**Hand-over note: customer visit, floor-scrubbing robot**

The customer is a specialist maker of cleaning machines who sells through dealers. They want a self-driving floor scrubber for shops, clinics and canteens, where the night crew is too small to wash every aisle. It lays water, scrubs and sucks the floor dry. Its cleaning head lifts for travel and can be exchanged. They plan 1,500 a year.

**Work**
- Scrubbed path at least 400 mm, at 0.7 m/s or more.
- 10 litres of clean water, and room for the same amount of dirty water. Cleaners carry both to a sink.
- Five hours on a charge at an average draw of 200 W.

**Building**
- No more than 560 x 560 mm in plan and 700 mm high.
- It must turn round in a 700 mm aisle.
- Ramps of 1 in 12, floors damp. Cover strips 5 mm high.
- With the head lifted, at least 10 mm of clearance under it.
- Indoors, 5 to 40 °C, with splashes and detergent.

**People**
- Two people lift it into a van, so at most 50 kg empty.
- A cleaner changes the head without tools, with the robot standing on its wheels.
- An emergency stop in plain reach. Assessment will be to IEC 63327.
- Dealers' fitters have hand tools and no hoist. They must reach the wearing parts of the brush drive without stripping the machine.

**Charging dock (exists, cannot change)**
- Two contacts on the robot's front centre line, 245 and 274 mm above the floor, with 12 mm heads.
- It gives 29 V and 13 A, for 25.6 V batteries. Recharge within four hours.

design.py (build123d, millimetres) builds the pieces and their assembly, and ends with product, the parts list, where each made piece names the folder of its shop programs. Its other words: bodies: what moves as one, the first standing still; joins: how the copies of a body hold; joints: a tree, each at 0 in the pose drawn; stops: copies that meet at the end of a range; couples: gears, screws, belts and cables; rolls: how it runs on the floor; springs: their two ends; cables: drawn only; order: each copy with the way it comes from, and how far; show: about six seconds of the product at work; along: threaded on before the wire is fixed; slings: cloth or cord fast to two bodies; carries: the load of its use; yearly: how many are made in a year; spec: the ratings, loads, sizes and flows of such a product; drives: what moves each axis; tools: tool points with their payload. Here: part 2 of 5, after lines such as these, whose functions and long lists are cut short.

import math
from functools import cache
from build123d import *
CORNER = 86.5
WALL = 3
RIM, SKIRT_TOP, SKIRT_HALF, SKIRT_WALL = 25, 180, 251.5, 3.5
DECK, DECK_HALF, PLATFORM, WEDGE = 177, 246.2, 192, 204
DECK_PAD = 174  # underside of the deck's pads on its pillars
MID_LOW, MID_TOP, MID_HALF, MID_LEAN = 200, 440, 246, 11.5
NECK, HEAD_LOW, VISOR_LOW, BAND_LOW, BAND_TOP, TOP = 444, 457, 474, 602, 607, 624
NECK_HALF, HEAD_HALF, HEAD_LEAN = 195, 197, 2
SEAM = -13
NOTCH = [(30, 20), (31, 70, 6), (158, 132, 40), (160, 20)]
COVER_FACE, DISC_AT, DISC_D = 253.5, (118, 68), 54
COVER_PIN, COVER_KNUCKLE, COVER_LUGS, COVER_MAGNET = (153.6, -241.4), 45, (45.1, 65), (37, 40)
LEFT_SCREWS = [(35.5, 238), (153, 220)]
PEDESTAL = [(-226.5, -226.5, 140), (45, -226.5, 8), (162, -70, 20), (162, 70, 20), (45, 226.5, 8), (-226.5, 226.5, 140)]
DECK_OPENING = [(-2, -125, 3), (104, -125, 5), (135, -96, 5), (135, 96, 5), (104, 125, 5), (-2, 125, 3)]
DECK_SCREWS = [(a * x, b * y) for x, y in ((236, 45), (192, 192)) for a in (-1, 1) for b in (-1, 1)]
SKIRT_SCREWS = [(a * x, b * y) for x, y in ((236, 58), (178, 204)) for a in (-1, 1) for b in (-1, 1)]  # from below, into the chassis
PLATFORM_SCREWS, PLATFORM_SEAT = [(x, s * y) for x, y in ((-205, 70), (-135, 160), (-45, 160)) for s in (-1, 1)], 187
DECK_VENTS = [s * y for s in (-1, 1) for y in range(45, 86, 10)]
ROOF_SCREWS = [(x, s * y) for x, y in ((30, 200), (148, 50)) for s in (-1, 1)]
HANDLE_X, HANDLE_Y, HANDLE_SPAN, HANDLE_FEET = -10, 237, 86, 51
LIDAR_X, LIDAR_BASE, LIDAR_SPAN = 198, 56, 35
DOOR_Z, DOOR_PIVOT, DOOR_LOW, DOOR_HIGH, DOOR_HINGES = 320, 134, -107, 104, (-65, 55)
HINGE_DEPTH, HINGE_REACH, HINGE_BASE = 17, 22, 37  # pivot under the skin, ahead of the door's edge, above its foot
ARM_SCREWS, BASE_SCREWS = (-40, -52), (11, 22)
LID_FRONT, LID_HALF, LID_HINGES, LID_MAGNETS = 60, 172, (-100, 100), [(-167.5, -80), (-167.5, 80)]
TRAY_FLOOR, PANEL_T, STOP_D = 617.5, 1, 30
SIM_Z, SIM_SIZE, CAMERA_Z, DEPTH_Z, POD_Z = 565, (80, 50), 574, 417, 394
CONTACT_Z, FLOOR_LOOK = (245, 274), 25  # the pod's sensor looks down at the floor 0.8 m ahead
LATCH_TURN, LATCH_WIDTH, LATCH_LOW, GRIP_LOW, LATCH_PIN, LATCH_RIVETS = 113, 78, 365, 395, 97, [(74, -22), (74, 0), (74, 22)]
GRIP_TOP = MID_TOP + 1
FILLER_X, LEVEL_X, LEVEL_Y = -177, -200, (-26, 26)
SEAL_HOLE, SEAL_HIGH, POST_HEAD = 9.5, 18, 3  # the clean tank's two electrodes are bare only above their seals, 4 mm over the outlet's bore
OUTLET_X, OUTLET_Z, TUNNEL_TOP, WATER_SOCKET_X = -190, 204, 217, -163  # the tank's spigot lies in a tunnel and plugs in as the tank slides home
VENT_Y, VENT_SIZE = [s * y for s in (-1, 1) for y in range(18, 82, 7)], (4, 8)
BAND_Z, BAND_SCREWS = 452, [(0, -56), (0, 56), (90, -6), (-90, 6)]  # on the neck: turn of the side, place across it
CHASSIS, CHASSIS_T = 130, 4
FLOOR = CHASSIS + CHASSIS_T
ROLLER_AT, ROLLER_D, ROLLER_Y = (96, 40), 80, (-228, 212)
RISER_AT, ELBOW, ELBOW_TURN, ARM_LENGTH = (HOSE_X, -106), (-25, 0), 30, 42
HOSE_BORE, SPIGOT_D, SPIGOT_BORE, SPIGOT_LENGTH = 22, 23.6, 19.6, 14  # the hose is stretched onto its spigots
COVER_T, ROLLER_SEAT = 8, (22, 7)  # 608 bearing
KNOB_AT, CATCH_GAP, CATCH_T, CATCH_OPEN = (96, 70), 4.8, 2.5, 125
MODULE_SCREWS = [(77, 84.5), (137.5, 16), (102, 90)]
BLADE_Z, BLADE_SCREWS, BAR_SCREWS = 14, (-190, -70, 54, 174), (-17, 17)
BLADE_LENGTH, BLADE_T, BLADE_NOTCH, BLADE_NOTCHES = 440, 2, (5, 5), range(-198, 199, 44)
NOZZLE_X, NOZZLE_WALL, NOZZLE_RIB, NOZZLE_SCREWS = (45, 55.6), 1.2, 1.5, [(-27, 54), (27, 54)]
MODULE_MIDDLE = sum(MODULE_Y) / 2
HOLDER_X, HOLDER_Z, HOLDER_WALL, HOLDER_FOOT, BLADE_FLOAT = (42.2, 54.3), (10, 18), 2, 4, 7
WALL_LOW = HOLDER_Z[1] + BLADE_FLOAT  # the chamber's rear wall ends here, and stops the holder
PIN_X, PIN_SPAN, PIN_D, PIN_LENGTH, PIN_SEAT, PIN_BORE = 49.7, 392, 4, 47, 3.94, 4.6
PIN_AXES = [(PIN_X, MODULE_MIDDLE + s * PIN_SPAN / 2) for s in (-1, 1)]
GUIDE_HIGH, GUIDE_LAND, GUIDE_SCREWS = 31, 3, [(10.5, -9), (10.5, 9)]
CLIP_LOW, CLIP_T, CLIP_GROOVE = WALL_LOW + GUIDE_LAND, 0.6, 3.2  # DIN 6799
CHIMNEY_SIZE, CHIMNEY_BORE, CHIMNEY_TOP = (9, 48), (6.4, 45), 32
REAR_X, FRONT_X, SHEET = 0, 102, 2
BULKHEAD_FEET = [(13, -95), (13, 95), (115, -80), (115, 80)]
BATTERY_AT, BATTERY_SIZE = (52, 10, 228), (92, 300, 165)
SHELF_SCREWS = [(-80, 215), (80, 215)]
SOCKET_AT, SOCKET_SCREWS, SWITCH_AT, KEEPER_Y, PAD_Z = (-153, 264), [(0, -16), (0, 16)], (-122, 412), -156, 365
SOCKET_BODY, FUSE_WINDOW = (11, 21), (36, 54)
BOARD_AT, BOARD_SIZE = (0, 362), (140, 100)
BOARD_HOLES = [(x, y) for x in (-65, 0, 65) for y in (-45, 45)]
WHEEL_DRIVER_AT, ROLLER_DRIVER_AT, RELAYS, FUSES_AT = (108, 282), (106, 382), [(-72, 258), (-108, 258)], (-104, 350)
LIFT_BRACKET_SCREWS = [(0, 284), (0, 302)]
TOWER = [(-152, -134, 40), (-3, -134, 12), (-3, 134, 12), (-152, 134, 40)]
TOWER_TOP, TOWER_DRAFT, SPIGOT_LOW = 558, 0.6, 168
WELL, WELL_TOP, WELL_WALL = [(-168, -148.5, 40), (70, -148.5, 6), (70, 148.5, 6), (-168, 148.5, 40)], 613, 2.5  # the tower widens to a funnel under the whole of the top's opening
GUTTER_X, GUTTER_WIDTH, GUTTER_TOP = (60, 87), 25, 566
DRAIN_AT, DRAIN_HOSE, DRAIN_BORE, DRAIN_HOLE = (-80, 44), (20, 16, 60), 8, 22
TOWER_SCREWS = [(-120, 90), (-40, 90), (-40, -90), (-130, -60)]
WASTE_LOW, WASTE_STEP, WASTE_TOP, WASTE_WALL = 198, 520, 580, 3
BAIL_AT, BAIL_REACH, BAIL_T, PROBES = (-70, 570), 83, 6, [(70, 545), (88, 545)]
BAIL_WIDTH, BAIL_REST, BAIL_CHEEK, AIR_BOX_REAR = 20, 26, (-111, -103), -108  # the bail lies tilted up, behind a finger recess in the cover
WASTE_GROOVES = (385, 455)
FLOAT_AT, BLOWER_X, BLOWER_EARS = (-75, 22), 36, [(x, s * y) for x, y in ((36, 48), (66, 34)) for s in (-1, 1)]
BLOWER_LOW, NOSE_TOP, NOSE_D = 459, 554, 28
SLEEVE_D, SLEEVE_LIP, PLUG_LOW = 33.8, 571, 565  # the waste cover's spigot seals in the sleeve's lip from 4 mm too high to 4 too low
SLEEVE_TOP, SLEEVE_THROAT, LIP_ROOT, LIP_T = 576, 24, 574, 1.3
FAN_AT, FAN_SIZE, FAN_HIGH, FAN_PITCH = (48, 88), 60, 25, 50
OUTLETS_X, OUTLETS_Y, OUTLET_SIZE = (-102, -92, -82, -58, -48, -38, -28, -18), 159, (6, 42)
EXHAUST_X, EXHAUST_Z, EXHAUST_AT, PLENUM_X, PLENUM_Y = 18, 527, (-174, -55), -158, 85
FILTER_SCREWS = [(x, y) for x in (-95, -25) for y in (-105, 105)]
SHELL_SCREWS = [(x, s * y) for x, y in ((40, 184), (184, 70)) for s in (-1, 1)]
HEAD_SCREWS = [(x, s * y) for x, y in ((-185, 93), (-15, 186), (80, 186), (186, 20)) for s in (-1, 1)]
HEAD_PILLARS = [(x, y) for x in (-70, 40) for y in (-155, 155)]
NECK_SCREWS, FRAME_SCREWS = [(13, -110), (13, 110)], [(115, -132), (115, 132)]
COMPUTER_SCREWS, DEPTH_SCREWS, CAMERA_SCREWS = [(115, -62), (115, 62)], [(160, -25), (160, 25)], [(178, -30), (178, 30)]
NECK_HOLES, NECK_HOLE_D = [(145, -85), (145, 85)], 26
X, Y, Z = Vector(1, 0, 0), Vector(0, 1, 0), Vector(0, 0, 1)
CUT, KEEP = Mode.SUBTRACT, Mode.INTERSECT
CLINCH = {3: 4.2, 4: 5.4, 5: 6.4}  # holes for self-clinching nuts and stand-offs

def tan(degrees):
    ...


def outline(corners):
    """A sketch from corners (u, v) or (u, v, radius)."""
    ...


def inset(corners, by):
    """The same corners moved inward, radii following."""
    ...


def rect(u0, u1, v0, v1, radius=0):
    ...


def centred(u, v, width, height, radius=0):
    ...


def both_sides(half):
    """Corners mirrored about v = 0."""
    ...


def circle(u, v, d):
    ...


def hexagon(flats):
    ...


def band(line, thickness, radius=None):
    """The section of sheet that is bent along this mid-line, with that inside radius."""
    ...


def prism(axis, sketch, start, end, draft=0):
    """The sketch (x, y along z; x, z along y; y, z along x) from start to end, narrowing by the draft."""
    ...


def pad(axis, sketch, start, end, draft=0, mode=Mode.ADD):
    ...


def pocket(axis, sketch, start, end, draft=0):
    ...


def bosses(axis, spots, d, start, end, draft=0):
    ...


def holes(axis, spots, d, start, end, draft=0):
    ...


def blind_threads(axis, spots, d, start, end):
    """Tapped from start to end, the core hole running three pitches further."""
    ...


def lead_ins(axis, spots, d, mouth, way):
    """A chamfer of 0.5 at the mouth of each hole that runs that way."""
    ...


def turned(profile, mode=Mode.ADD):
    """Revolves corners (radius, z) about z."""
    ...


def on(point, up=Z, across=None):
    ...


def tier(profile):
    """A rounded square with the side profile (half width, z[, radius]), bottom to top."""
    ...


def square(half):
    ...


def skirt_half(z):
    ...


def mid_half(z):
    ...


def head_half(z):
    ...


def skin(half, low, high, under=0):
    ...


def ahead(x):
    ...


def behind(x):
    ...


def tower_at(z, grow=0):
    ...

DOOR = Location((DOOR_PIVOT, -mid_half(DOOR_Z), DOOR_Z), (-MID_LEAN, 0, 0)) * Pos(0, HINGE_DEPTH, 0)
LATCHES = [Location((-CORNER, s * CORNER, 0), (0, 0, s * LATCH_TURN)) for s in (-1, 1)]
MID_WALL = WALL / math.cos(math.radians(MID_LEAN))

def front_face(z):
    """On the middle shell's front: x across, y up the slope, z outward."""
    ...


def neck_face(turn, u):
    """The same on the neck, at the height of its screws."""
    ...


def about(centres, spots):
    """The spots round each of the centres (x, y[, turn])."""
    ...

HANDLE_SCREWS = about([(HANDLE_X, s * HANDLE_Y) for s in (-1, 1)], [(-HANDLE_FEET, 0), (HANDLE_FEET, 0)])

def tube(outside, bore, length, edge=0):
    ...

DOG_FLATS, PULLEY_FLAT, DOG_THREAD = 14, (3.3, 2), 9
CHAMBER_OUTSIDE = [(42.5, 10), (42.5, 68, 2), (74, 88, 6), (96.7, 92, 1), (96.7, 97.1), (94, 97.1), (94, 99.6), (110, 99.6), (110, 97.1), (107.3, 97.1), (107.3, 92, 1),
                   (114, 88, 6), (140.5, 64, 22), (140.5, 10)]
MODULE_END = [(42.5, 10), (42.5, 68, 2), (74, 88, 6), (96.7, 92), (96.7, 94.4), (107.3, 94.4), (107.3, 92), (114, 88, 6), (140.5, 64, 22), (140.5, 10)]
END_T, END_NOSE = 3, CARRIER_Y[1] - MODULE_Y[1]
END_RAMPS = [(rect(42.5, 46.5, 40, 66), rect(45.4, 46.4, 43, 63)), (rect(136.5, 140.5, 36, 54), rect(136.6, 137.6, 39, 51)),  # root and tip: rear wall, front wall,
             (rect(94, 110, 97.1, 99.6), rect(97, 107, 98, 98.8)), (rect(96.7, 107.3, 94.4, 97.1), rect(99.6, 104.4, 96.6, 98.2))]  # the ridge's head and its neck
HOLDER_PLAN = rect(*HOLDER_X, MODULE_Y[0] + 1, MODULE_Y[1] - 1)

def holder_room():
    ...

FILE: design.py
def make_squeegee_holder():
    # It roofs and ends the channel between the two squeegees. Of 7 l/s, each half of the channel carries its share at 22 m/s, and the chimney
    # lifts it to the nozzle at 25 m/s
    (rear, front), (low, high) = HOLDER_X, HOLDER_Z
    with BuildPart() as part:
        pad("z", HOLDER_PLAN, low, high, 0.5)
        pad("z", centred(PIN_X, 0, *CHIMNEY_SIZE, 1.6), high, CHIMNEY_TOP, 0.5)
        add(holder_room(), mode=CUT)
        for end, way in ((HOLDER_PLAN[0][1], 1), (HOLDER_PLAN[2][1], -1)):  # feet close the channel's ends
            pad("z", rect(rear, front, end, end + way * HOLDER_WALL), low, HOLDER_FOOT, 0.5)
        for y in [y + u for y in BLADE_SCREWS for u in (-3, 3)]:  # ribs bear the screws' pull
            pad("z", rect(rear + 1, front - 1, y - 0.8, y + 0.8), high - 1, low, 0.5)
        bosses("z", PIN_AXES, 8, high - 1, low, 0.5)
        holes("z", PIN_AXES, PIN_SEAT, low, high)
        holes("x", [(y, BLADE_Z) for y in BLADE_SCREWS], 3.4, rear, front)
    return part.part


def guide_window():
    back = NOZZLE_X[0] - PIN_X
    return prism("x", centred(0, 0, 9, GUIDE_HIGH - 2 * GUIDE_LAND + 0.08, 0.8), back, -back, 0.5)


def make_squeegee_guide():  # its two lands lead a pin, loosely enough for the holder to lift at one end; spring and clip lie between them
    back = NOZZLE_X[0] - PIN_X
    with BuildPart() as part:
        pad("x", centred(0, 0, 15, GUIDE_HIGH, 2), back, -back, 0.5)
        bosses("x", GUIDE_SCREWS, 8, back, -back, 0.5)
        add(guide_window(), mode=CUT)
        holes("z", [(0, 0)], PIN_BORE, -GUIDE_HIGH / 2, GUIDE_HIGH / 2)
        holes("x", GUIDE_SCREWS, 3, back, -back)
    return part.part


PIN_GROOVE = (CLIP_LOW - HOLDER_Z[0], CLIP_LOW - HOLDER_Z[0] + CLIP_T + 0.05)
BLADE_SPRING = (CLIP_LOW + CLIP_T, WALL_LOW + GUIDE_HIGH - GUIDE_LAND)


def make_squeegee_pin():
    with BuildPart() as part:
        pad("z", circle(0, 0, PIN_D), 0, PIN_LENGTH)
        chamfer(part.edges().filter_by(GeomType.CIRCLE), 0.5)
        turned(rect(CLIP_GROOVE / 2, PIN_D, *PIN_GROOVE), CUT)
    return part.part


def make_squeegee_clip():
    with BuildPart() as part:
        turned(rect(CLIP_GROOVE / 2, 3.5, 0, CLIP_T))
        pocket("z", rect(0, 4, -1.35, 1.35), 0, CLIP_T)
    return part.part


def make_squeegee_spring():
    return tube(6.5, 5.3, BLADE_SPRING[1] - BLADE_SPRING[0])


def make_module_end():  # its ramps lead the module into the rail and over the duct's seal, and stop it on the end plate
    with BuildPart() as part:
        pad("y", CHAMBER_OUTSIDE, 0, END_T)
        for root, tip in END_RAMPS:
            loft([Plane.XZ.offset(-END_T) * outline(root), Plane.XZ.offset(-END_NOSE) * outline(tip)])
        holes("y", [ROLLER_AT], CUP_D + 2, 0, END_T)
        holes("y", MODULE_SCREWS, 3.4, 0, END_T)
    return part.part


def make_module_cover():
    with BuildPart() as part:
        pad("y", MODULE_END, -COVER_T, 0)
        holes("y", [ROLLER_AT], 19, -COVER_T, 0)
        holes("y", [ROLLER_AT], ROLLER_SEAT[0], -COVER_T, ROLLER_SEAT[1] - COVER_T)
        lead_ins("y", [ROLLER_AT], ROLLER_SEAT[0], -COVER_T, 1)
        holes("y", MODULE_SCREWS, 3.4, -COVER_T, 0)
        holes("y", [KNOB_AT, *about([ROLLER_AT], [(x, 0) for x in BAR_SCREWS])], 3, -COVER_T, 0)
    return part.part


def make_limit_bar():
    with BuildPart() as part:
        pad("z", centred(0, 0, 46, 20, 6), 0, 1.5)
        holes("z", [(0, 0)], 14, 0, 1.5)
        holes("z", [(x, 0) for x in BAR_SCREWS], 3.4, 0, 1.5)
    return part.part


def make_brush():
    with BuildPart() as part:
        turned([(20, 0, 0.6), (ROLLER_D / 2, 0, 3), (ROLLER_D / 2, ROLLER_Y[1] - ROLLER_Y[0], 3), (20, ROLLER_Y[1] - ROLLER_Y[0], 0.6)])
    return part.part


PLUG_D, CUP_D = 39.9, 44  # bonded into the brush's 40 mm tube, which grows by 0.8 mm in 25 K; the cup can move 4 mm through the module's end and over the boss
CUP_PLUG, CUP_RIM = [(19, -39), (PLUG_D / 2, -38), (PLUG_D / 2, 0), (CUP_D / 2, 0)], [(CUP_D / 2 - 0.5, 4), (CUP_D / 2, 3.5)]
CUP_BORE, CUP_FLATS = [(20.6, 4), (20.6, 2), (14, 2), (13.5, 1.5), (13.5, -10), (9.5, -10), (9.5, -24.5), (7.25, -27)], DOG_FLATS + 0.4
HUB_PLUG, HUB_STUB = [(19, 20), (PLUG_D / 2, 19), (PLUG_D / 2, 0), (22, 0), (22, -1)], [(3.5, -9.8), (3.99, -9.3), (3.99, -3), (6, -3), (6, -1)]
HUB_THREAD = 9  # a screw draws the stub's shoulder onto its bearing, which so locates the roller both ways


def make_drive_cup():
    with BuildPart() as part:
        turned([*CUP_PLUG, *CUP_RIM[::-1], *CUP_BORE, (CUP_BORE[-1][0], CUP_PLUG[0][1])])
        pocket("z", hexagon(CUP_FLATS), CUP_PLUG[0][1], 0)
    return part.part


def make_idle_hub():
    with BuildPart() as part:
        turned([(0, HUB_PLUG[0][1]), *HUB_PLUG, *HUB_STUB[::-1], (0, HUB_STUB[0][1])])
        blind_threads("z", [(0, 0)], 4, HUB_STUB[0][1], HUB_STUB[0][1] + HUB_THREAD)
    return part.part


BLADE_SPOTS = [(y - MODULE_MIDDLE, 0) for y in BLADE_SCREWS]


def make_squeegee():
    with BuildPart() as part:  # holes on the middle line, so that all four edges can be used
        pad("z", centred(0, 0, BLADE_LENGTH, 2 * BLADE_Z), 0, BLADE_T)
        holes("z", BLADE_SPOTS, 3.5, 0, BLADE_T)
    return part.part


def make_front_squeegee():  # behind the brush; its notches let water and air into the channel
    with BuildPart() as part:
        pad("z", rect(-BLADE_LENGTH / 2, BLADE_LENGTH / 2, -BLADE_Z, HOLDER_Z[1] + 1 - BLADE_Z), 0, BLADE_T)
        holes("z", BLADE_SPOTS, 3.5, 0, BLADE_T)
        add([prism("z", centred(u, -BLADE_Z, BLADE_NOTCH[0], 2 * BLADE_NOTCH[1]), 0, BLADE_T) for u in BLADE_NOTCHES], mode=CUT)
    return part.part


def blade_bar(thickness, hole):
    with BuildPart() as part:
        pad("z", centred(0, 0, BLADE_LENGTH, HOLDER_Z[1] - HOLDER_Z[0], 2), 0, thickness)
        holes("z", BLADE_SPOTS, hole, 0, thickness)
    return part.part


def make_squeegee_bar():
    return blade_bar(1.5, 3.4)


def make_tapped_bar():  # four screws draw both squeegees and their holder against it
    return blade_bar(2.5, 3)


# ---------------------------------------------------------------- skirt, deck and covers
def skirt_room():
    return skin(skirt_half, RIM - 5, CHASSIS, SKIRT_WALL)


def outward(x, y):
    """A place by the skirt's wall, with its x toward the wall."""
    u, v = (c - max(-CORNER, min(CORNER, c)) for c in (x, y))
    return Location((x, y, 0), (0, 0, math.degrees(math.atan2(v, u))))


def skirt_lug():
    with BuildPart() as part:  # a shelf on two gussets
        pad("z", rect(-6, 12, -8, 8, 1), CHASSIS, CHASSIS - 18, 1)
        pocket("z", rect(-8, 14, -6.2, 6.2), CHASSIS - 19, CHASSIS - SKIRT_WALL, 1)
        pocket("y", [(-7, CHASSIS - SKIRT_WALL), (12, CHASSIS - 18), (12, CHASSIS - 20), (-7, CHASSIS - 20)], -9, 9)
        holes("z", [(0, 0)], 5, CHASSIS - SKIRT_WALL, CHASSIS, 1)
    return part.part


def make_skirt():  # it hangs under the chassis by eight lugs and drops off downward, which lays the belt drive bare
    waist = skirt_half(CHASSIS) - SKIRT_WALL
    with BuildPart() as part:
        add(tier([(SKIRT_HALF, RIM), (skirt_half(SKIRT_TOP), SKIRT_TOP, 1.5)]))
        add(skin(skirt_half, RIM, 120, -0.8) & prism("y", inset(NOTCH, -4), -200, -260))  # bead round the module door
        add(skirt_room(), mode=CUT)
        add(tier([(waist, CHASSIS), (waist + (SKIRT_TOP - CHASSIS) * tan(0.55), SKIRT_TOP)]), mode=CUT)
        pocket("y", NOTCH, -300, 300)
        add([skirt_lug().moved(outward(*spot)) for spot in SKIRT_SCREWS])
    return part.part


DOOR_FIT, LEFT_FIT = (0.8, 1.5), (-2.5, -0.1)  # gap to the notch, and depth under the skirt's skin: the left cover lies on the skirt


def cover_room(gap, under):
    edge = [(c[0], -60) if c[1] < RIM else c for c in inset(NOTCH, gap + 2.2)]
    return prism("y", edge, -225, 2.5 - COVER_FACE, 0.6) + skin(skirt_half, -60, 160, under)


def cover_shell(gap, under):
    """The cup that fills a notch of the skirt, its wall ending along the skirt's skin."""
    with BuildPart() as part:
        pad("y", inset(NOTCH, gap - 0.3), -225, -COVER_FACE, 0.6)
        add(cover_room(gap, under), mode=CUT)
        pocket("z", rect(0, 200, -300, -200), 0, RIM)
        pocket("y", circle(*DISC_AT, DISC_D + 0.2), -COVER_FACE, 1 - COVER_FACE)
    return part.part


def knuckle_room():
    y = COVER_PIN[1]
    return prism("z", rect(140, 170, y - 5, -220), 0, COVER_KNUCKLE + 0.2) + prism("z", rect(140, 170, y - 2.6, -220), 0, COVER_LUGS[1] + 7)


def make_module_door():
    x, y = COVER_PIN
    with BuildPart() as part:
        add(cover_shell(*DOOR_FIT))
        add(knuckle_room(), mode=CUT)
        for z in COVER_LUGS:
            pad("y", rect(x - 4.6, x + 3.8, z, z + 3.6), -252, y + 4.4, 0.6)
        for rib in [rect(u - 0.8, u + 0.8, 29, v) for u, v in ((52, 70), (74, 82), (96, 92), (118, 96), (138, 88))] + [rect(46, 146, v - 0.8, v + 0.8) for v in (32, 52, 68)]:
            pad("y", rib, -251.5, -248)
        holes("z", [COVER_PIN], 4.1, COVER_KNUCKLE, COVER_LUGS[1] + 5)
    return part.part


def make_left_cover():
    with BuildPart() as part:
        add(cover_shell(*LEFT_FIT).mirror(Plane.XZ))
        for x, y in LEFT_SCREWS:  # lugs on the two tabs
            pad("y", centred(x, RIM + 6, 7, 6), COVER_FACE - 1.5, y - 4, 0.5)
        holes("z", LEFT_SCREWS, 2.3, RIM + 2, RIM + 10)
    return part.part


def make_disc():
    with BuildPart() as part:
        turned([(0, 0), (DISC_D / 2, 0), (DISC_D / 2, 1.4, 0.4), (0, 1.4)])
        pocket("z", centred(0, 0, 40, 1.2), 1.1, 2)
    return part.part


def tab(plan, high):
    """An angle that is bonded inside the skirt's rim beside a notch."""
    with BuildPart() as part:
        pad("z", plan, RIM, RIM + high, 1)
        add(skin(skirt_half, RIM - 5, 90, SKIRT_WALL + 0.05), mode=KEEP)
        add(tier([(245.3, RIM + 3), (245.3 + 40 * tan(0.6), RIM + 43)]), mode=CUT)
    return part.part


LEFT_NOTCH = rect(NOTCH[0][0], NOTCH[-1][0], 200, 300)


def make_rear_tab():
    with BuildPart() as part:
        add(tab(rect(14, 41, -260, -233, 1), 22).mirror(Plane.XZ))
        pocket("z", LEFT_NOTCH, RIM + 23, RIM + 3, 1)
        holes("z", LEFT_SCREWS[:1], 3.2, RIM, RIM + 3)
    return part.part


def make_catch_tab():
    with BuildPart() as part:  # a steel plate for the door's magnet
        pad("z", rect(12, 40, 0, 22, 2), 0, SHEET)
    return part.part


FRONT_TAB = [(147, -260), (147, -216, 2), (172, -204, 2), (185, -240)]


def make_front_tab():
    with BuildPart() as part:
        add(tab(FRONT_TAB, 20).mirror(Plane.XZ))
        pocket("z", LEFT_NOTCH, RIM + 23, RIM + 3, 1)
        holes("z", LEFT_SCREWS[1:], 3.2, RIM, RIM + 3)
    return part.part


def make_hinge_tab():
    x, y = COVER_PIN
    with BuildPart() as part:
        add(tab([(149, -260), (149, -230, 1), (176, -216, 1), (190, -240)], COVER_KNUCKLE - RIM))
        bosses("z", [COVER_PIN], 8.6, RIM, COVER_KNUCKLE, 0.6)
        pad("z", rect(x - 1.8, x + 1.8, y, y + 9), RIM, COVER_KNUCKLE, 0.6)
        holes("z", [COVER_PIN], 4.05, RIM, COVER_KNUCKLE)
    return part.part


def pedestal(w):
    """The deck's raised middle, or with w the room under it."""
    with BuildPart() as part:
        pad("z", inset(PEDESTAL, w), DECK, WEDGE - w, 1)
        pocket("y", [(-300, PLATFORM - w), (-6 + w, PLATFORM - w), (-5.7 + w, WEDGE + 1), (-300, WEDGE + 1)], -300, 300)
        pocket("z", rect(-300, -178 + w, -38 - w, 38 + w, 4 + w), PLATFORM + 1 - w, PLATFORM - 6 - w, 2)  # trough for the level pins
    return part.part


def platform_cups():
    return [prism("z", circle(*spot, 14.4), PLATFORM - 1, PLATFORM_SEAT - WALL, 1) for spot in PLATFORM_SCREWS]


def make_deck():
    with BuildPart() as part:
        pad("z", square(DECK_HALF), DECK, SKIRT_TOP)
        add(pedestal(0))
        add(pedestal(WALL), mode=CUT)
        add(platform_cups())
        holes("z", PLATFORM_SCREWS, 9.4, PLATFORM, PLATFORM_SEAT, 1)
        holes("z", PLATFORM_SCREWS, 4.5, PLATFORM_SEAT, PLATFORM_SEAT - WALL)
        bosses("z", ROOF_SCREWS, 7.4, WEDGE - 1, WEDGE - 11, 1)
        holes("z", ROOF_SCREWS, 2.7, WEDGE, WEDGE - 11)
        pocket("z", DECK_OPENING, WEDGE - WALL, WEDGE)
        bosses("z", DECK_SCREWS, 9, DECK, DECK_PAD, 1)
        for spots, d in ((DECK_SCREWS, 4.5), (HANDLE_SCREWS, 5.5), ([(LIDAR_X, 0)], 54)):
            holes("z", spots, d, DECK_PAD, SKIRT_TOP)
        for spots, d in ((TOWER_SCREWS, 4.5), ([RISER_AT], 36), ([DRAIN_AT], DRAIN_HOLE), ([(WATER_SOCKET_X, 0)], 12)):
            holes("z", spots, d, PLATFORM - WALL, PLATFORM)
        holes("z", [(LEVEL_X, y) for y in LEVEL_Y], 6, PLATFORM - 9, PLATFORM - 6)
        holes("x", [(y, 184.5) for y in DECK_VENTS], 5, -228, -221)
    return part.part


HANDLE_BODY = rect(-HANDLE_SPAN / 2, HANDLE_SPAN / 2, 0, 27, 3)


def make_handle():
    with BuildPart() as part:  # a finger pocket that opens outward
        pad("y", HANDLE_BODY, 10, -10, 0.6)
        pad("y", rect(-HANDLE_FEET - 7, HANDLE_FEET + 7, 0, 4.2), 10, -10, 0.6)
        pocket("y", rect(-HANDLE_SPAN / 2 + 3.5, HANDLE_SPAN / 2 - 3.5, 3.5, 23.5, 1), 10, -7, 0.6)
        holes("z", [(-HANDLE_FEET, 0), (HANDLE_FEET, 0)], 5.5, -1, 5)
    return part.part


def make_slot_roof():
    with BuildPart() as part:
        pad("z", square(mid_half(WEDGE + 2) - MID_WALL - 0.4), WEDGE, WEDGE + 2)
        add(behind(-6), mode=CUT)
        for s in (-1, 1):
            pocket("z", centred(HANDLE_X, s * 246, HANDLE_SPAN + 3, 40, 2), WEDGE, WEDGE + 2)
        pocket("z", DECK_OPENING, WEDGE, WEDGE + 2)
        holes("z", ROOF_SCREWS, 4, WEDGE, WEDGE + 2)
    return part.part


# ---------------------------------------------------------------- frame and battery bay
def along_door(y, z):
    """Half width and height of a point given in the door's frame."""
    p = (DOOR * Pos(0, y, z)).position
    return (-p.Y, p.Z)


def lip(x, way, z, y0, y1):
    """A flange bent forward from a bulkhead at x, its outer face at z."""
    pad("y", band([(x + 1, z - way * 5), (x + 1, z - way), (x + 22, z - way)], SHEET), y0, y1)


def bulkhead_plate(x, half):
    pad("x", [*half, *((-c[0], *c[1:]) for c in half[::-1])], x, x + SHEET)


SEAM_FLANGE = 6.5 - HINGE_DEPTH


def make_rear_bulkhead():
    x, edge = REAR_X - DOOR_PIVOT, SEAM_FLANGE + 4
    with BuildPart() as part:
        bulkhead_plate(REAR_X, [(118, FLOOR + 4), (118, 210, 3), along_door(edge, -111), along_door(edge, 118), (165, NECK - 4)])
        lip(REAR_X, -1, FLOOR, -116, 116)
        lip(REAR_X, 1, NECK, -150, 150)
        side = prism("z", band([(x + 1, edge + 1), (x + 1, SEAM_FLANGE + 1), (x - 12, SEAM_FLANGE + 1)], SHEET), -100, 100).moved(DOOR)
        add([side, side.mirror(Plane.XZ)])
        holes("x", [(-60, 165), (60, 165)], 30, REAR_X, REAR_X + SHEET)
        for y in (-66, 66):  # lightening windows ahead of the tower
            for z0, z1 in ((240, 345), (385, 422)):
                pocket("x", rect(y - 54, y + 54, z0, z1, 12), REAR_X, REAR_X + SHEET)
        holes("x", SHELF_SCREWS, 4.5, REAR_X, REAR_X + SHEET)
        holes("z", BULKHEAD_FEET[:2], 4.5, FLOOR, FLOOR + SHEET)
        holes("z", BULKHEAD_FEET[:2], 8.5, NECK - SHEET, NECK)  # the driver reaches the foot's screws through these
        holes("z", NECK_SCREWS, CLINCH[4], NECK - SHEET, NECK)
    return part.part


UNIT_SCREWS = [(y, z + s * span) for (y, z), span in ((WHEEL_DRIVER_AT, 46), (ROLLER_DRIVER_AT, 41), (FUSES_AT, 36), *((r, 22) for r in RELAYS)) for s in (-1, 1)]
BOARD_SPOTS = about([BOARD_AT], BOARD_HOLES)

def make_front_bulkhead():
    x, edge = FRONT_X - DOOR_PIVOT, HINGE_BASE + 4
    with BuildPart() as part:
        bulkhead_plate(FRONT_X, [(102, FLOOR + 4), (102, 209, 3), (along_door(edge, -100)[0], 209), along_door(edge, -100), along_door(edge, 120), (139, NECK - 4)])
        pocket("x", rect(-60, 60, 100, 200, 5), FRONT_X, FRONT_X + SHEET)
        for s in (-1, 1):
            lip(FRONT_X, -1, FLOOR, s * 62, s * 100)
        lip(FRONT_X, 1, NECK, -138, 138)
        add(prism("z", band([(x + 1, edge + 1), (x + 1, HINGE_BASE + 1), (30, HINGE_BASE + 1)], SHEET), -80, 80).moved(DOOR))
        add([prism("y", circle(u, v, CLINCH[4]), HINGE_BASE, HINGE_BASE + SHEET).moved(DOOR) for u in BASE_SCREWS for v in DOOR_HINGES], mode=CUT)
        for spots, d in ((SHELF_SCREWS, 4.5), (UNIT_SCREWS + LIFT_BRACKET_SCREWS, CLINCH[4]), (BOARD_SPOTS, CLINCH[3]), (about([SOCKET_AT], SOCKET_SCREWS), 3.4)):
            holes("x", spots, d, FRONT_X, FRONT_X + SHEET)
        pocket("x", inset(centred(*SOCKET_AT, *SOCKET_BODY), -0.4), FRONT_X, FRONT_X + SHEET)  # XT90E panel socket
        pocket("x", centred(*FUSES_AT, *FUSE_WINDOW, 3), FRONT_X, FRONT_X + SHEET)  # the fuses are changed from the battery bay
        pocket("x", centred(*SWITCH_AT, 19.2, 12.9), FRONT_X, FRONT_X + SHEET)  # snap-in rocker switch
        holes("z", BULKHEAD_FEET[2:], 4.5, FLOOR, FLOOR + SHEET)
        holes("z", BULKHEAD_FEET[2:], 8.5, NECK - SHEET, NECK)  # the driver reaches the foot's screws through these
        holes("z", FRAME_SCREWS + COMPUTER_SCREWS, CLINCH[4], NECK - SHEET, NECK)
    return part.part


def make_battery_shelf():
    x, y, z = BATTERY_AT
    back = y + BATTERY_SIZE[1] / 2
    with BuildPart() as part:
        pad("y", band([(REAR_X + 3, 207), (REAR_X + 3, z - 1), (FRONT_X - 1, z - 1), (FRONT_X - 1, 207)], SHEET), -172, back - 6)
        pad("x", band([(back - 8, z - 1), (back + 1.5, z - 1), (back + 1.5, z + 24)], SHEET), x - 35, x + 35)
        holes("x", SHELF_SCREWS, CLINCH[4], 0, 110)
        holes("z", [(x, KEEPER_Y)], CLINCH[5], z - SHEET, z)
    return part.part


def make_battery_keeper():
    face = BATTERY_AT[1] - BATTERY_SIZE[1] / 2 - KEEPER_Y
    with BuildPart() as part:
        pad("x", band([(-10, 1), (face - 1, 1), (face - 1, 26)], SHEET), -20, 20)
        holes("z", [(0, 0)], 5.5, 0, SHEET)
    return part.part


def make_battery():
    with BuildPart() as part:
        Box(*BATTERY_SIZE, align=(Align.CENTER, Align.CENTER, Align.MIN))
        fillet(part.edges(), 3)
        loop = rect(-BATTERY_SIZE[1] / 2 - 26, -BATTERY_SIZE[1] / 2 + 8, 90, 150, 7)  # the pack's webbing pull loop
        add(prism("x", loop, 2, 27) - prism("x", inset(loop, 1.5), 2, 27))
    return part.part


# ---------------------------------------------------------------- middle shell and battery door
DOOR_EDGE = [(SEAM - DOOR_PIVOT, DOOR_LOW), (-HINGE_REACH, DOOR_LOW, 14), (-HINGE_REACH, DOOR_HIGH, 14), (SEAM - DOOR_PIVOT, DOOR_HIGH)]
DOOR_OPENING = rect(-40, DOOR_PIVOT - HINGE_REACH + 1.5, along_door(-15.5, DOOR_LOW)[1] - 1.1, along_door(-15.5, DOOR_HIGH)[1] + 1.1, 13)
HANDLE_ROOM = [(-60, 190), (35.5, 190), (35, 208), (-60, 208)]
DEPTH_OPENING, POD_OPENING = centred(0, DEPTH_Z, 150, 24, 3), centred(0, POD_Z - 18, 22, 20, 3)


def middle_room():
    return skin(mid_half, MID_LOW, NECK - WALL, MID_WALL)


def make_middle_shell():
    with BuildPart() as part:
        add(skin(mid_half, WEDGE - 1, NECK))
        add(middle_room(), mode=CUT)
        pocket("z", square(176), NECK - WALL, NECK)
        add(skin(mid_half, NECK - 6, NECK + 1, MID_WALL) & behind(26), mode=CUT)
        bosses("z", SHELL_SCREWS, 7.4, NECK - 1, NECK - 12, 1)
        holes("z", SHELL_SCREWS, 2.7, NECK, NECK - 12)
        add(behind(SEAM), mode=CUT)
        pocket("y", DOOR_OPENING, -150, -260)
        pocket("y", HANDLE_ROOM, -260, 260)
        for opening in (DEPTH_OPENING, POD_OPENING):
            pocket("x", opening, 195, 250)
        add([prism("z", circle(0, 0, 8.4), -5, 1).moved(front_face(z)) for z in CONTACT_Z], mode=CUT)
    return part.part


def hinge_bosses(spots):
    spots = [(x, z) for z in spots for x in ARM_SCREWS]
    bosses("y", spots, 6.4, 2 - HINGE_DEPTH, -7, 1)
    holes("y", spots, 2.3, -7, -15)


def door_relief():
    """Clears the shell's edge as the door swings."""
    return prism("z", circle(0, 0, 52), -130, 130)


def make_battery_door():
    with BuildPart() as part:  # in the frame of its hinges
        add((skin(mid_half, MID_LOW, NECK) - skin(mid_half, MID_LOW - 1, NECK + 1, MID_WALL)).moved(DOOR.inverse()))
        pad("y", DOOR_EDGE, -30, 10, mode=KEEP)
        pocket("y", centred(SEAM - DOOR_PIVOT, 0, 10, 40, 4), -30, 10)  # finger notch
        add(door_relief(), mode=CUT)
        hinge_bosses(DOOR_HINGES)
    return part.part


def make_hinge_base():
    with BuildPart() as part:
        pad("y", rect(-4, 27, -8, 8), HINGE_BASE - 3, HINGE_BASE)
        for s in (-1, 1):
            pad("z", rect(-3.2, 3.2, -3.2, HINGE_BASE - 1, 3), s * 4.2, s * 8)
        pad("z", circle(0, 0, 3), -5, 5)
        holes("y", [(x, 0) for x in BASE_SCREWS], 4.5, HINGE_BASE - 3, HINGE_BASE)
    return part.part


def make_hinge_arm():
    with BuildPart() as part:  # swan neck
        add(prism("z", circle(0, 0, 66), -4, 4) - prism("z", circle(0, 0, 57), -4, 4))
        pad("z", rect(-40, 2.5, -7, 40), -4, 4, mode=KEEP)
        pad("z", rect(-2.5, 2.5, 0, 30), -4, 4)
        pad("z", circle(0, 0, 6.4), -4, 4)
        pad("z", rect(-57, -29, -7, -4.5), -4, 4)
        holes("z", [(0, 0)], 3.1, -4, 4)
        holes("y", [(x, 0) for x in ARM_SCREWS], 3.2, -7, -4.5)
    return part.part


def make_depth_window():
    with BuildPart() as part:
        pad("z", centred(0, 0, 172, 40, 2), 0, 2)
    return part.part


POD = [(-21, 0, 3), (21, 0, 3), (21, -42, 3), (-21, -42, 3)]


def pod_body(w):
    return prism("z", inset(POD, w), 0, 30, 4) & prism("x", [(-50, -1), (1 - 2.2 * w, -1), (-24 - w, 20 - w, 4), (-50, 16 - w)], -30, 30)


POD_EYE = Location((0, -28, 9.5), (MID_LEAN + FLOOR_LOOK, 0, 0))
EYE_SIZE = (26, 10, 7)


def make_pod():
    with BuildPart() as part:
        add(pod_body(0))
        add(pod_body(2), mode=CUT)
        seat = prism("z", centred(0, 0, 40, 60), 0, 30).moved(POD_EYE) & pod_body(1)
        for s in (-1, 1):  # the floor sensor is bonded to these two ribs
            add(prism("z", rect(s * 12.2 - 1, s * 12.2 + 1, -33, -21), 20, 0, 0.6) & seat)
        pocket("z", centred(0, -33, 20, 12, 2), 8, 30)
    return part.part


# ---------------------------------------------------------------- tower and tanks
def tower_room():
    return prism("z", tower_at(TOWER_TOP, -WALL), TOWER_TOP, PLATFORM + WALL, TOWER_DRAFT)


GUTTERS = [rect(*GUTTER_X, y - GUTTER_WIDTH / 2, y + GUTTER_WIDTH / 2, 5) for y in LID_HINGES]


def well_room():
    """The funnel's inside, with a notch and a gutter for each of the lid's hinges."""
    with BuildPart() as part:
        pad("z", inset(WELL, WELL_WALL), WELL_TOP, TOWER_TOP, 1)
        for gutter in GUTTERS:
            pad("z", inset(gutter, -1.2), WELL_TOP, GUTTER_TOP, 1)
            pad("z", inset(gutter, WELL_WALL), GUTTER_TOP, TOWER_TOP, 1)
    return part.part


def sleeve_seat():
    return prism("z", circle(BLOWER_X, 0, SLEEVE_D - 0.3), SLEEVE_LIP, TOWER_TOP - WALL, 0.5)


def make_tower():  # what is spilt on the top or drips off the waste tank runs down the funnel and the tower, and by the drain to the floor
    with BuildPart() as part:
        pad("z", TOWER, TOWER_TOP, PLATFORM, TOWER_DRAFT)
        pad("z", WELL, WELL_TOP, TOWER_TOP - WALL, 1)
        for gutter in GUTTERS:
            pad("z", gutter, GUTTER_TOP, TOWER_TOP - WALL, 1)
        add(well_room(), mode=CUT)
        add(tower_room(), mode=CUT)
        bosses("z", [(BLOWER_X, 0)], SLEEVE_D + 2 * WELL_WALL, TOWER_TOP, SLEEVE_LIP, 1)  # locates the blower's sleeve from the walls that locate the tank
        add(sleeve_seat(), mode=CUT)
        rise = BAIL_AT[1] - TOWER_TOP + (BAIL_AT[0] - BAIL_CHEEK[1]) * tan(BAIL_REST) - BAIL_WIDTH / 2 / math.cos(math.radians(BAIL_REST))
        for s in (-1, 1):  # the bail rests on these
            pad("z", centred(sum(BAIL_CHEEK) / 2, s * (TOWER[2][1] - WALL / 2), BAIL_CHEEK[1] - BAIL_CHEEK[0], WALL - 0.2), TOWER_TOP, TOWER_TOP + rise, 0.6)
        for x in (-100, -60):  # the waste tank stands on these
            pad("z", centred(x, 15, 2, 170), PLATFORM + 2, WASTE_LOW)
        pad("z", circle(*RISER_AT, SPIGOT_D + 0.1), PLATFORM + 1, SPIGOT_LOW, 0.5)
        pocket("z", circle(*RISER_AT, SPIGOT_BORE), PLATFORM + WALL, SPIGOT_LOW, 0.5)
        holes("z", TOWER_SCREWS, 4.5, PLATFORM, PLATFORM + WALL)
        holes("x", PROBES, 6, -8, 0)
        bosses("z", [DRAIN_AT], DRAIN_HOSE[1] + 1.2, PLATFORM, SPIGOT_LOW, 0.5)
        holes("z", [DRAIN_AT], DRAIN_HOSE[1] - 3.2, SPIGOT_LOW, PLATFORM, 0.5)
        holes("z", [DRAIN_AT], DRAIN_BORE, PLATFORM, PLATFORM + WALL)  # drilling out the sprue opens the drain
    return part.part


def make_port_sleeve():
    # Stretched onto the blower's nose. Its throat centres the waste cover's spigot, and a soft lip hangs below it and grips by 1 mm a side:
    # the tank sinks in by its own weight, and keeps its cover when it is lifted out
    bore, skin_r, lip_r, throat, low = NOSE_D / 2 - 0.3, SLEEVE_D / 2, SPIGOT_D / 2 - 1, SLEEVE_THROAT / 2, NOSE_TOP - 10
    with BuildPart() as part:
        turned([(bore + 0.8, low), (skin_r - 0.8, low), (skin_r, low + 2), (skin_r, SLEEVE_LIP), (skin_r + 3, SLEEVE_LIP), (skin_r + 3, SLEEVE_TOP, 1), (lip_r + 2.5, SLEEVE_TOP),
                (throat, LIP_ROOT), (lip_r, SLEEVE_LIP), (lip_r + LIP_T, SLEEVE_LIP), (throat + LIP_T, LIP_ROOT), (bore, LIP_ROOT), (bore, low + 1)])
    return part.part


WASTE_RIM = inset(TOWER, 4.5)


def waste_body(w):
    with BuildPart() as part:
        pad("z", inset(WASTE_RIM, w), WASTE_TOP, WASTE_LOW + w, TOWER_DRAFT)
        pocket("z", rect(-200, -85 + w, -200, -81 + w, 10 + w), WASTE_LOW - 1, WASTE_STEP + w, TOWER_DRAFT)  # corner for the riser
    return part.part


BAFFLE_Y = (-16, -2)


def waste_wall(z, side=0):
    """The x of the waste tank's rear (0) or front (1) face."""
    return WASTE_RIM[side][0] + (1 - 2 * side) * (WASTE_TOP - z) * tan(TOWER_DRAFT)


def waste_room():
    with BuildPart() as part:
        add(waste_body(WASTE_WALL))
        pad("z", inset(WASTE_RIM, WASTE_WALL - 0.7), WASTE_TOP, WASTE_TOP - 1.6, 30)  # lead-in for the cover's gasket
        for side in (0, 1):  # the baffle slides down between these ribs
            for y in (BAFFLE_Y[0] - 1.8, BAFFLE_Y[1] + 1.8):
                pocket("z", centred(waste_wall(WASTE_LOW, side), y, 20, 3.2), WASTE_LOW, WASTE_LOW + 90, 0.6)
    return part.part


def across_tank(low, high, by):
    """The waste tank's inside from rear wall to front wall between two heights, made smaller by so much."""
    span = lambda z: [x + s * (WASTE_WALL + (WASTE_TOP - z) * tan(TOWER_DRAFT) + by) for x, s in ((WASTE_RIM[0][0], 1), (WASTE_RIM[1][0], -1))]
    return [(x, low + by, 2) for x in span(low)] + [(x, high - by, 2) for x in span(high)[::-1]]


BAFFLE_LOW, BAFFLE_PITCH = WASTE_LOW + WASTE_WALL, 53
BAFFLE_CELLS = [across_tank(z, z + BAFFLE_PITCH + 2, 2) for z in range(BAFFLE_LOW, BAFFLE_LOW + 7 * BAFFLE_PITCH, BAFFLE_PITCH)]


def make_baffle():  # props the tank's long walls against 15 kPa of suction; the cover keeps it down, and it lifts out for rinsing
    back, face = BAFFLE_Y
    with BuildPart() as part:
        pad("y", across_tank(BAFFLE_LOW - 0.2, BAFFLE_LOW + len(BAFFLE_CELLS) * BAFFLE_PITCH + 2, 0.2), face, back, 0.5)
        for cell in BAFFLE_CELLS[:-1]:
            pocket("y", cell, face, back + 2, 0.5)
        pocket("y", BAFFLE_CELLS[-1], face, back, 0.5)  # hand hole, which the air passes too
        holes("y", [(x, BAFFLE_LOW + 16) for x in (-110, -45)], 24, back, back + 2)  # the water levels out through these
    return part.part


def make_waste_tank():
    with BuildPart() as part:
        add(waste_body(0))
        add(waste_room(), mode=CUT)
        holes("z", [RISER_AT], 32, WASTE_STEP, WASTE_STEP + WASTE_WALL)
        for z in WASTE_GROOVES:
            pocket("x", rect(-66, 90, z, z + 14, 3), waste_wall(z) - 2, waste_wall(z) + 1, 5)
        holes("y", [BAIL_AT], 7.1, -140, 140)
        holes("x", PROBES, 4.1, -15, 0)
    return part.part


def make_riser():
    return tube(32, 28, 366)


def make_port_gasket():
    return tube(39, 22, 3)


def make_tank_gasket():  # round the cover's spigot, squeezed by a third against the tank's wall: it seals and holds the cover
    with BuildPart() as part:
        pad("z", inset(WASTE_RIM, WASTE_WALL - 0.7), 0, 4)
        pocket("z", inset(WASTE_RIM, WASTE_WALL + 2.3), 0, 4)
    return part.part


COVER_LOW, COVER_TOP = WASTE_TOP, WASTE_TOP + 22
FILTER_X, FILTER_SIZE, FILTER_LOW = 18, (68, 78, 10), COVER_LOW + 6.5
COVER_PLAN = both_sides([WASTE_RIM[3], (WASTE_RIM[2][0], WASTE_RIM[2][1], 7.5), (WASTE_RIM[2][0], 42, 5), (56, 42, 8)])
AIR_BOX = both_sides([(AIR_BOX_REAR, WASTE_RIM[3][1], 10), *COVER_PLAN[1:4]])


def air_room():
    return prism("z", inset(AIR_BOX, 2.2), COVER_TOP, COVER_LOW + 2.5, 0.6)


def plug_bore():
    return prism("z", circle(BLOWER_X, 0, SPIGOT_BORE), COVER_LOW + 2.5, PLUG_LOW, 0.5)


def make_waste_cover():
    with BuildPart() as part:
        pad("z", inset(COVER_PLAN, -0.3), COVER_LOW, COVER_LOW + 2.5)
        pad("z", inset(AIR_BOX, -0.2), COVER_LOW + 2.5, COVER_TOP, 0.6)
        add(air_room(), mode=CUT)
        add(prism("z", inset(WASTE_RIM, WASTE_WALL + 2), COVER_LOW + 1, WASTE_TOP - 4.5, 0.6) - prism("z", inset(WASTE_RIM, WASTE_WALL + 4), WASTE_TOP - 4.5, COVER_LOW + 1, 0.6))
        for y in (-85, -44, 44, 85):  # ribs carry the lid under suction
            pad("z", rect(AIR_BOX_REAR + 1, WASTE_RIM[1][0] - 1, y - 1, y + 1), COVER_LOW + 2, COVER_TOP, 0.6)
        seat = centred(FILTER_X, 0, FILTER_SIZE[0] - 0.8, FILTER_SIZE[1] - 4, 4)
        add(prism("z", seat, COVER_LOW + 2, FILTER_LOW, 1) - prism("z", inset(seat, 1.6), FILTER_LOW, COVER_LOW + 2, 1))
        pad("z", centred(FILTER_X - FILTER_SIZE[0] / 2 - 2.5, 0, 1.8, 30), COVER_LOW + 2, FILTER_LOW + 3, 1)
        bosses("z", FILTER_SCREWS, 6.4, COVER_LOW + 2, COVER_TOP, 0.6)
        holes("z", FILTER_SCREWS, 2.3, COVER_TOP, COVER_TOP - 9)
        holes("z", [FLOAT_AT], 26, COVER_LOW, COVER_LOW + 2.5)
        bosses("z", [(BLOWER_X, 0)], SPIGOT_D, COVER_LOW, PLUG_LOW, 0.5)  # plugs into the blower's sleeve as the tank is set down
        chamfer(part.edges().group_by(Axis.Z)[0], 1.2)
        add(plug_bore(), mode=CUT)
    return part.part


def make_filter_lid():
    with BuildPart() as part:
        pad("z", inset(AIR_BOX, -0.3), 1.4, 3.9)
        pad("z", inset(AIR_BOX, 4), 0, 1.4)  # lands on the ribs when the gasket is squeezed by 30%
        pocket("z", inset(AIR_BOX, 6.5), 2.5, 3.9)
        for y in (-30, 30):  # hold the filter on its seat
            pad("z", centred(FILTER_X, y, 60, 1.6), 0, FILTER_LOW + FILTER_SIZE[2] - COVER_TOP, 1)
        holes("z", FILTER_SCREWS, 3.2, 0, 2.5)
    return part.part


def make_lid_gasket():
    with BuildPart() as part:
        pad("z", inset(AIR_BOX, -0.3), 0, 2)
        pocket("z", inset(AIR_BOX, 3.7), 0, 2)
    return part.part


def make_float_cage():
    with BuildPart() as part:
        turned([(10, 2.5), (13, 2.5), (13, 0), (20, 0), (20, -56), (8, -56), (8, -54), (18, -54), (18, -6), (10, -3)])
        for axis in "xy":
            pocket(axis, rect(-7, 7, -48, -10), -25, 25)
    return part.part


def make_float_ball():
    with BuildPart() as part:
        Sphere(17)
    return part.part


def make_bail():
    half, w = WASTE_RIM[2][1] + 0.7 + BAIL_T / 2, BAIL_WIDTH / 2
    with BuildPart() as part:
        pad("z", band([(7, -half), (-BAIL_REACH, -half), (-BAIL_REACH, half), (7, half)], BAIL_T, 3 * BAIL_T), -w, w)
        pad("y", both_sides([(-120, w), (-30, w), (-10, 7), (6.9, 7, 6.9)]), -140, 140, mode=KEEP)
        holes("y", [(0, 0)], 8.3, -140, 140)
    return part.part


TANK_WALL, NOTCH_TOP, FILLER_Z = 3.5, 209, 428
TANK_EDGE = 5  # a rotational mould fills no sharper edge
HANDLE_NOTCHES = [centred(-18, s * 250, 76, 50) for s in (-1, 1)]
TUNNEL = rect(OUTLET_X, -100, -17, 17)
OUTLET = on((OUTLET_X + (OUTLET_Z - PLATFORM + 1) * tan(1), 0, OUTLET_Z), (1, 0, -tan(1)), Y)


def dent(corners, start, end, draft, radius):
    """A recess of the tank with edges of that radius, as it lies in the core."""
    with BuildPart() as part:
        pad("z", inset(corners, radius), start, end - math.copysign(radius, end - start), draft)
        offset(amount=radius + TANK_EDGE)
    return part.part


def clean_core():
    """The tank's form one edge radius under its skin."""
    w, lean = TANK_EDGE, TANK_EDGE / math.cos(math.radians(MID_LEAN))
    with BuildPart() as part:
        add(tier([(mid_half(PLATFORM + w) - lean, PLATFORM + w, 9 - w), (mid_half(MID_TOP - w) - lean, MID_TOP - w, 6 - w)]))
        add(ahead(SEAM - 1 - w), mode=CUT)
        pocket("z", inset([(x + 80 * (x > -20), y, r) for x, y, r in tower_at(NECK, 1.5)], -w), NECK, PLATFORM - 1, TOWER_DRAFT)
        for place in LATCHES:
            add(dent(centred(127, 0, 86, LATCH_WIDTH), NECK, LATCH_LOW, 1, 3).moved(place), mode=CUT)
            add(dent(rect(20, 100, -35, 35), NECK, MID_TOP - WALL, 2, 3).moved(place), mode=CUT)
        for corners in HANDLE_NOTCHES:
            add(dent(corners, PLATFORM - 1, NOTCH_TOP, 1, 1.5), mode=CUT)
        add(dent(TUNNEL, PLATFORM - 1, TUNNEL_TOP, 1, 3), mode=CUT)
        add(dent(rect(-240, -130, -37, 37), NECK, FILLER_Z, 2, 3), mode=CUT)
    return part.part


def clean_body(under):
    with BuildPart() as part:
        add(clean_core())
        offset(amount=TANK_EDGE - under)
    return part.part


def make_clean_tank():
    with BuildPart() as part:
        add(clean_body(0))
        add(clean_body(TANK_WALL), mode=CUT)
        holes("z", [(FILLER_X, 0)], 24, FILLER_Z + 1, FILLER_Z - 8)
        add(prism("z", circle(0, 0, 10), 1, -6).moved(OUTLET), mode=CUT)
        holes("z", [(LEVEL_X, y) for y in LEVEL_Y], SEAL_HOLE, PLATFORM, PLATFORM + 6)
        add([prism("z", circle(*spot, 4.2), MID_TOP, MID_TOP - 9).moved(place) for place in LATCHES for spot in LATCH_RIVETS], mode=CUT)
    return part.part


def make_tank_valve():  # strainer, flange and spigot; the poppet is inside the bought valve
    return revolved([(0, -22), (5, -22, 2), (5, 0), (7, 0), (7, 2), (4, 2), (4, 20), (3, 22), (2, 22), (2, -20), (0, -20)])


def make_post_seal():  # a well nut as tightened: it swells in its hole and bulges behind the wall
    r = SEAL_HOLE / 2
    return revolved([(2.5, -1), (7, -1), (7, 0), (r + 0.5, 0), (r + 0.5, TANK_WALL), (r + 1.2, TANK_WALL + 0.6), (r + 1.2, 7), (r, 10), (r, SEAL_HIGH), (2.5, SEAL_HIGH)])


def make_clean_post():  # its head is the contact for the level pin, and its tip the electrode
    with BuildPart() as part:
        turned([(0, -25), (2, -25), (2.5, -24.5), (2.5, 0), (4.75, 0), (4.75, POST_HEAD, 2), (0, POST_HEAD)])
        pocket("z", centred(0, 0, 10, 1.2), POST_HEAD - 1.2, POST_HEAD)
    return part.part


def make_water_socket():  # the tower backs it; it grips the spigot by 0.3 a side and gives way to the tank's scatter
    high, mouth = OUTLET_Z - 0.3 - PLATFORM, OUTLET_X + 10 - WATER_SOCKET_X
    with BuildPart() as part:
        turned([(0, -18), (2.3, -18), (2.3, -8), (5.5, -8), (6.25, -5), (6.25, 0), (10, 0), (10, 2), (6, 3), (6, high), (0, high)])
        pad("x", circle(0, high, 16), mouth, tower_at(PLATFORM + high)[0][0] - 0.15 - WATER_SOCKET_X)
        holes("x", [(0, high)], 7.4, mouth, 2)
        holes("x", [(0, high)], 13, mouth, mouth + 5, 30)
        pad("x", circle(0, high, 2), -9, 3)  # this pin opens the valve
        holes("z", [(0, 0)], 2.8, -18, high - 2)
    return part.part


def corner_cone(low, high, under):
    return prism("z", circle(0, 0, 2 * (mid_half(low) - CORNER - under)), low, high, MID_LEAN)


def grip_room():
    return corner_cone(GRIP_LOW - 1, MID_TOP - WALL, MID_WALL)


def make_latch_grip():
    with BuildPart() as part:  # about the centre of the tank's corner
        add(corner_cone(GRIP_LOW, GRIP_TOP, 0) - grip_room())
        pad("z", [(64.5, -31.5), (89.5, -31.5), (89.5, -37.5), (140, -37.5), (140, 37.5), (89.5, 37.5), (89.5, 31.5), (64.5, 31.5), (56, 4), (56, -4)], GRIP_LOW - 1, NECK, 0.6, KEEP)
        bosses("z", [(LATCH_PIN, 0)], 15.4, MID_TOP - 1, MID_TOP - 20, 0.6)
        holes("z", [(LATCH_PIN, 0)], 10, GRIP_TOP, MID_TOP - 20)  # the plunger's height is set in this thread
        holes("z", LATCH_RIVETS, 4.2, GRIP_TOP, MID_TOP - WALL)
    return part.part


def make_plunger_body():
    return tube(10, 5.1, 36)


def make_plunger_pin():
    with BuildPart() as part:
        turned([(0, -16), (9, -16, 1.5), (9, -11, 1.5), (4.5, -9), (4.5, 0), (2.5, 0), (2.5, 44), (1.5, 45), (0, 45)])
    return part.part


# ---------------------------------------------------------------- head
def neck_body():
    return prism("z", square(NECK_HALF), HEAD_LOW, NECK, 1)


def neck_room():
    return prism("z", square(NECK_HALF - WALL), HEAD_LOW, NECK + WALL, 1)


def vents():
    return [prism("z", centred(-NECK_HALF, y, 10, VENT_SIZE[0]), HEAD_LOW, HEAD_LOW - VENT_SIZE[1], 1) for y in VENT_Y]


LATCH_SPOTS = [tuple((place * Pos(LATCH_PIN, 0, 0)).position)[:2] for place in LATCHES]


def latch_ramp(x, y, w):
    """The groove under the neck that presses a latch pin down at 29 degrees, or with w the wall round it."""
    side = [(x - 50, NECK - 1), (x - 50, NECK + 6 + w), (x - 17 + w / 4, NECK + 6 + w), (x - 6 + w / 4, NECK + w), (x - 6 + w / 4, NECK - 1)]
    return prism("y", side, y - 10, y + 10) & prism("z", centred(x - 20, y, 80, 10 + 2 * w), NECK - 1, HEAD_LOW, 1)


FAN_SCREWS = about([FAN_AT], [(a * FAN_PITCH / 2, b * FAN_PITCH / 2) for a in (-1, 1) for b in (-1, 1)])


def make_neck():
    floor = NECK + WALL
    with BuildPart() as part:
        add(neck_body())
        add(neck_room(), mode=CUT)
        pen = band([(1 - NECK_HALF, -PLENUM_Y), (PLENUM_X, -PLENUM_Y), (PLENUM_X, PLENUM_Y), (1 - NECK_HALF, PLENUM_Y)], 2)
        pad("z", pen, floor - 1, HEAD_LOW, 1)  # sealed under the head shell, it pens the blower's damp air in up to the vents
        add(vents(), mode=CUT)
        for x, y in LATCH_SPOTS:
            add(latch_ramp(x, y, WALL) & neck_body())
            add(latch_ramp(x, y, 0), mode=CUT)
        add([prism("z", circle(0, 0, 3.2), 1, -WALL - 1).moved(neck_face(*spot)) for spot in BAND_SCREWS], mode=CUT)
        bosses("z", HEAD_SCREWS, 7.4, floor - 1, HEAD_LOW, 1)
        holes("z", HEAD_SCREWS, 2.7, HEAD_LOW, NECK + 2)
        bosses("z", HEAD_PILLARS, 10.4, floor - 1, TRAY_FLOOR - WALL - 160, 1)
        holes("z", HEAD_PILLARS, 5, HEAD_LOW, NECK)
        pocket("z", tower_at(floor, 0.5), NECK, floor)
        for x, y in LATCH_SPOTS:  # slots take up the clean tank's scatter in width
            pocket("z", centred(x, y, 5.6, 10, 2.7), NECK, floor)
        for spots, d in ((NECK_SCREWS + FRAME_SCREWS + COMPUTER_SCREWS + BLOWER_EARS, 4.5), (SHELL_SCREWS, 3.8), (DEPTH_SCREWS, 3.4)):
            holes("z", spots, d, NECK, floor)
        bosses("z", NECK_HOLES, NECK_HOLE_D + 4, floor, HEAD_LOW, 1)  # collars keep water off the looms
        holes("z", NECK_HOLES, NECK_HOLE_D, HEAD_LOW, NECK, 1)
        # The fan stands on a collar and draws 6 l/s past the drivers and the battery; with the head's 60 W it leaves 8 K warmer, over the clean tank
        collar = centred(*FAN_AT, FAN_SIZE, FAN_SIZE, 5)
        add(prism("z", collar, floor, HEAD_LOW, 1) - prism("z", inset(collar, 2), HEAD_LOW, floor, 1))
        bosses("z", FAN_SCREWS, 7.4, floor, HEAD_LOW, 1)
        holes("z", FAN_SCREWS, 2.7, HEAD_LOW, floor)
        for y, length in ((-20, 36), (-10, 52), (0, 52), (10, 52), (20, 36)):
            pocket("z", centred(FAN_AT[0], FAN_AT[1] + y, length, 7.5, 3), NECK, floor)
        for x in OUTLETS_X:  # these also drain the floor, outside the battery bay
            for s in (-1, 1):
                pocket("z", centred(x, s * OUTLETS_Y, *OUTLET_SIZE, 2.9), NECK, floor)
    return part.part


VISOR_ROOM = [(SEAM + 0.8, VISOR_LOW), (300, VISOR_LOW), (300, TOP), (SEAM - 0.8, TOP)]
SHELL_ROOM = [(SEAM + 1, VISOR_LOW), (-300, VISOR_LOW), (-300, TOP), (SEAM + 2.6, TOP)]


def head_room():
    return skin(head_half, HEAD_LOW + WALL, BAND_TOP, WALL)


def exhaust_bore():
    return prism("z", circle(*EXHAUST_AT, SPIGOT_BORE), HEAD_LOW + WALL + SPIGOT_LENGTH, HEAD_LOW, 0.6)
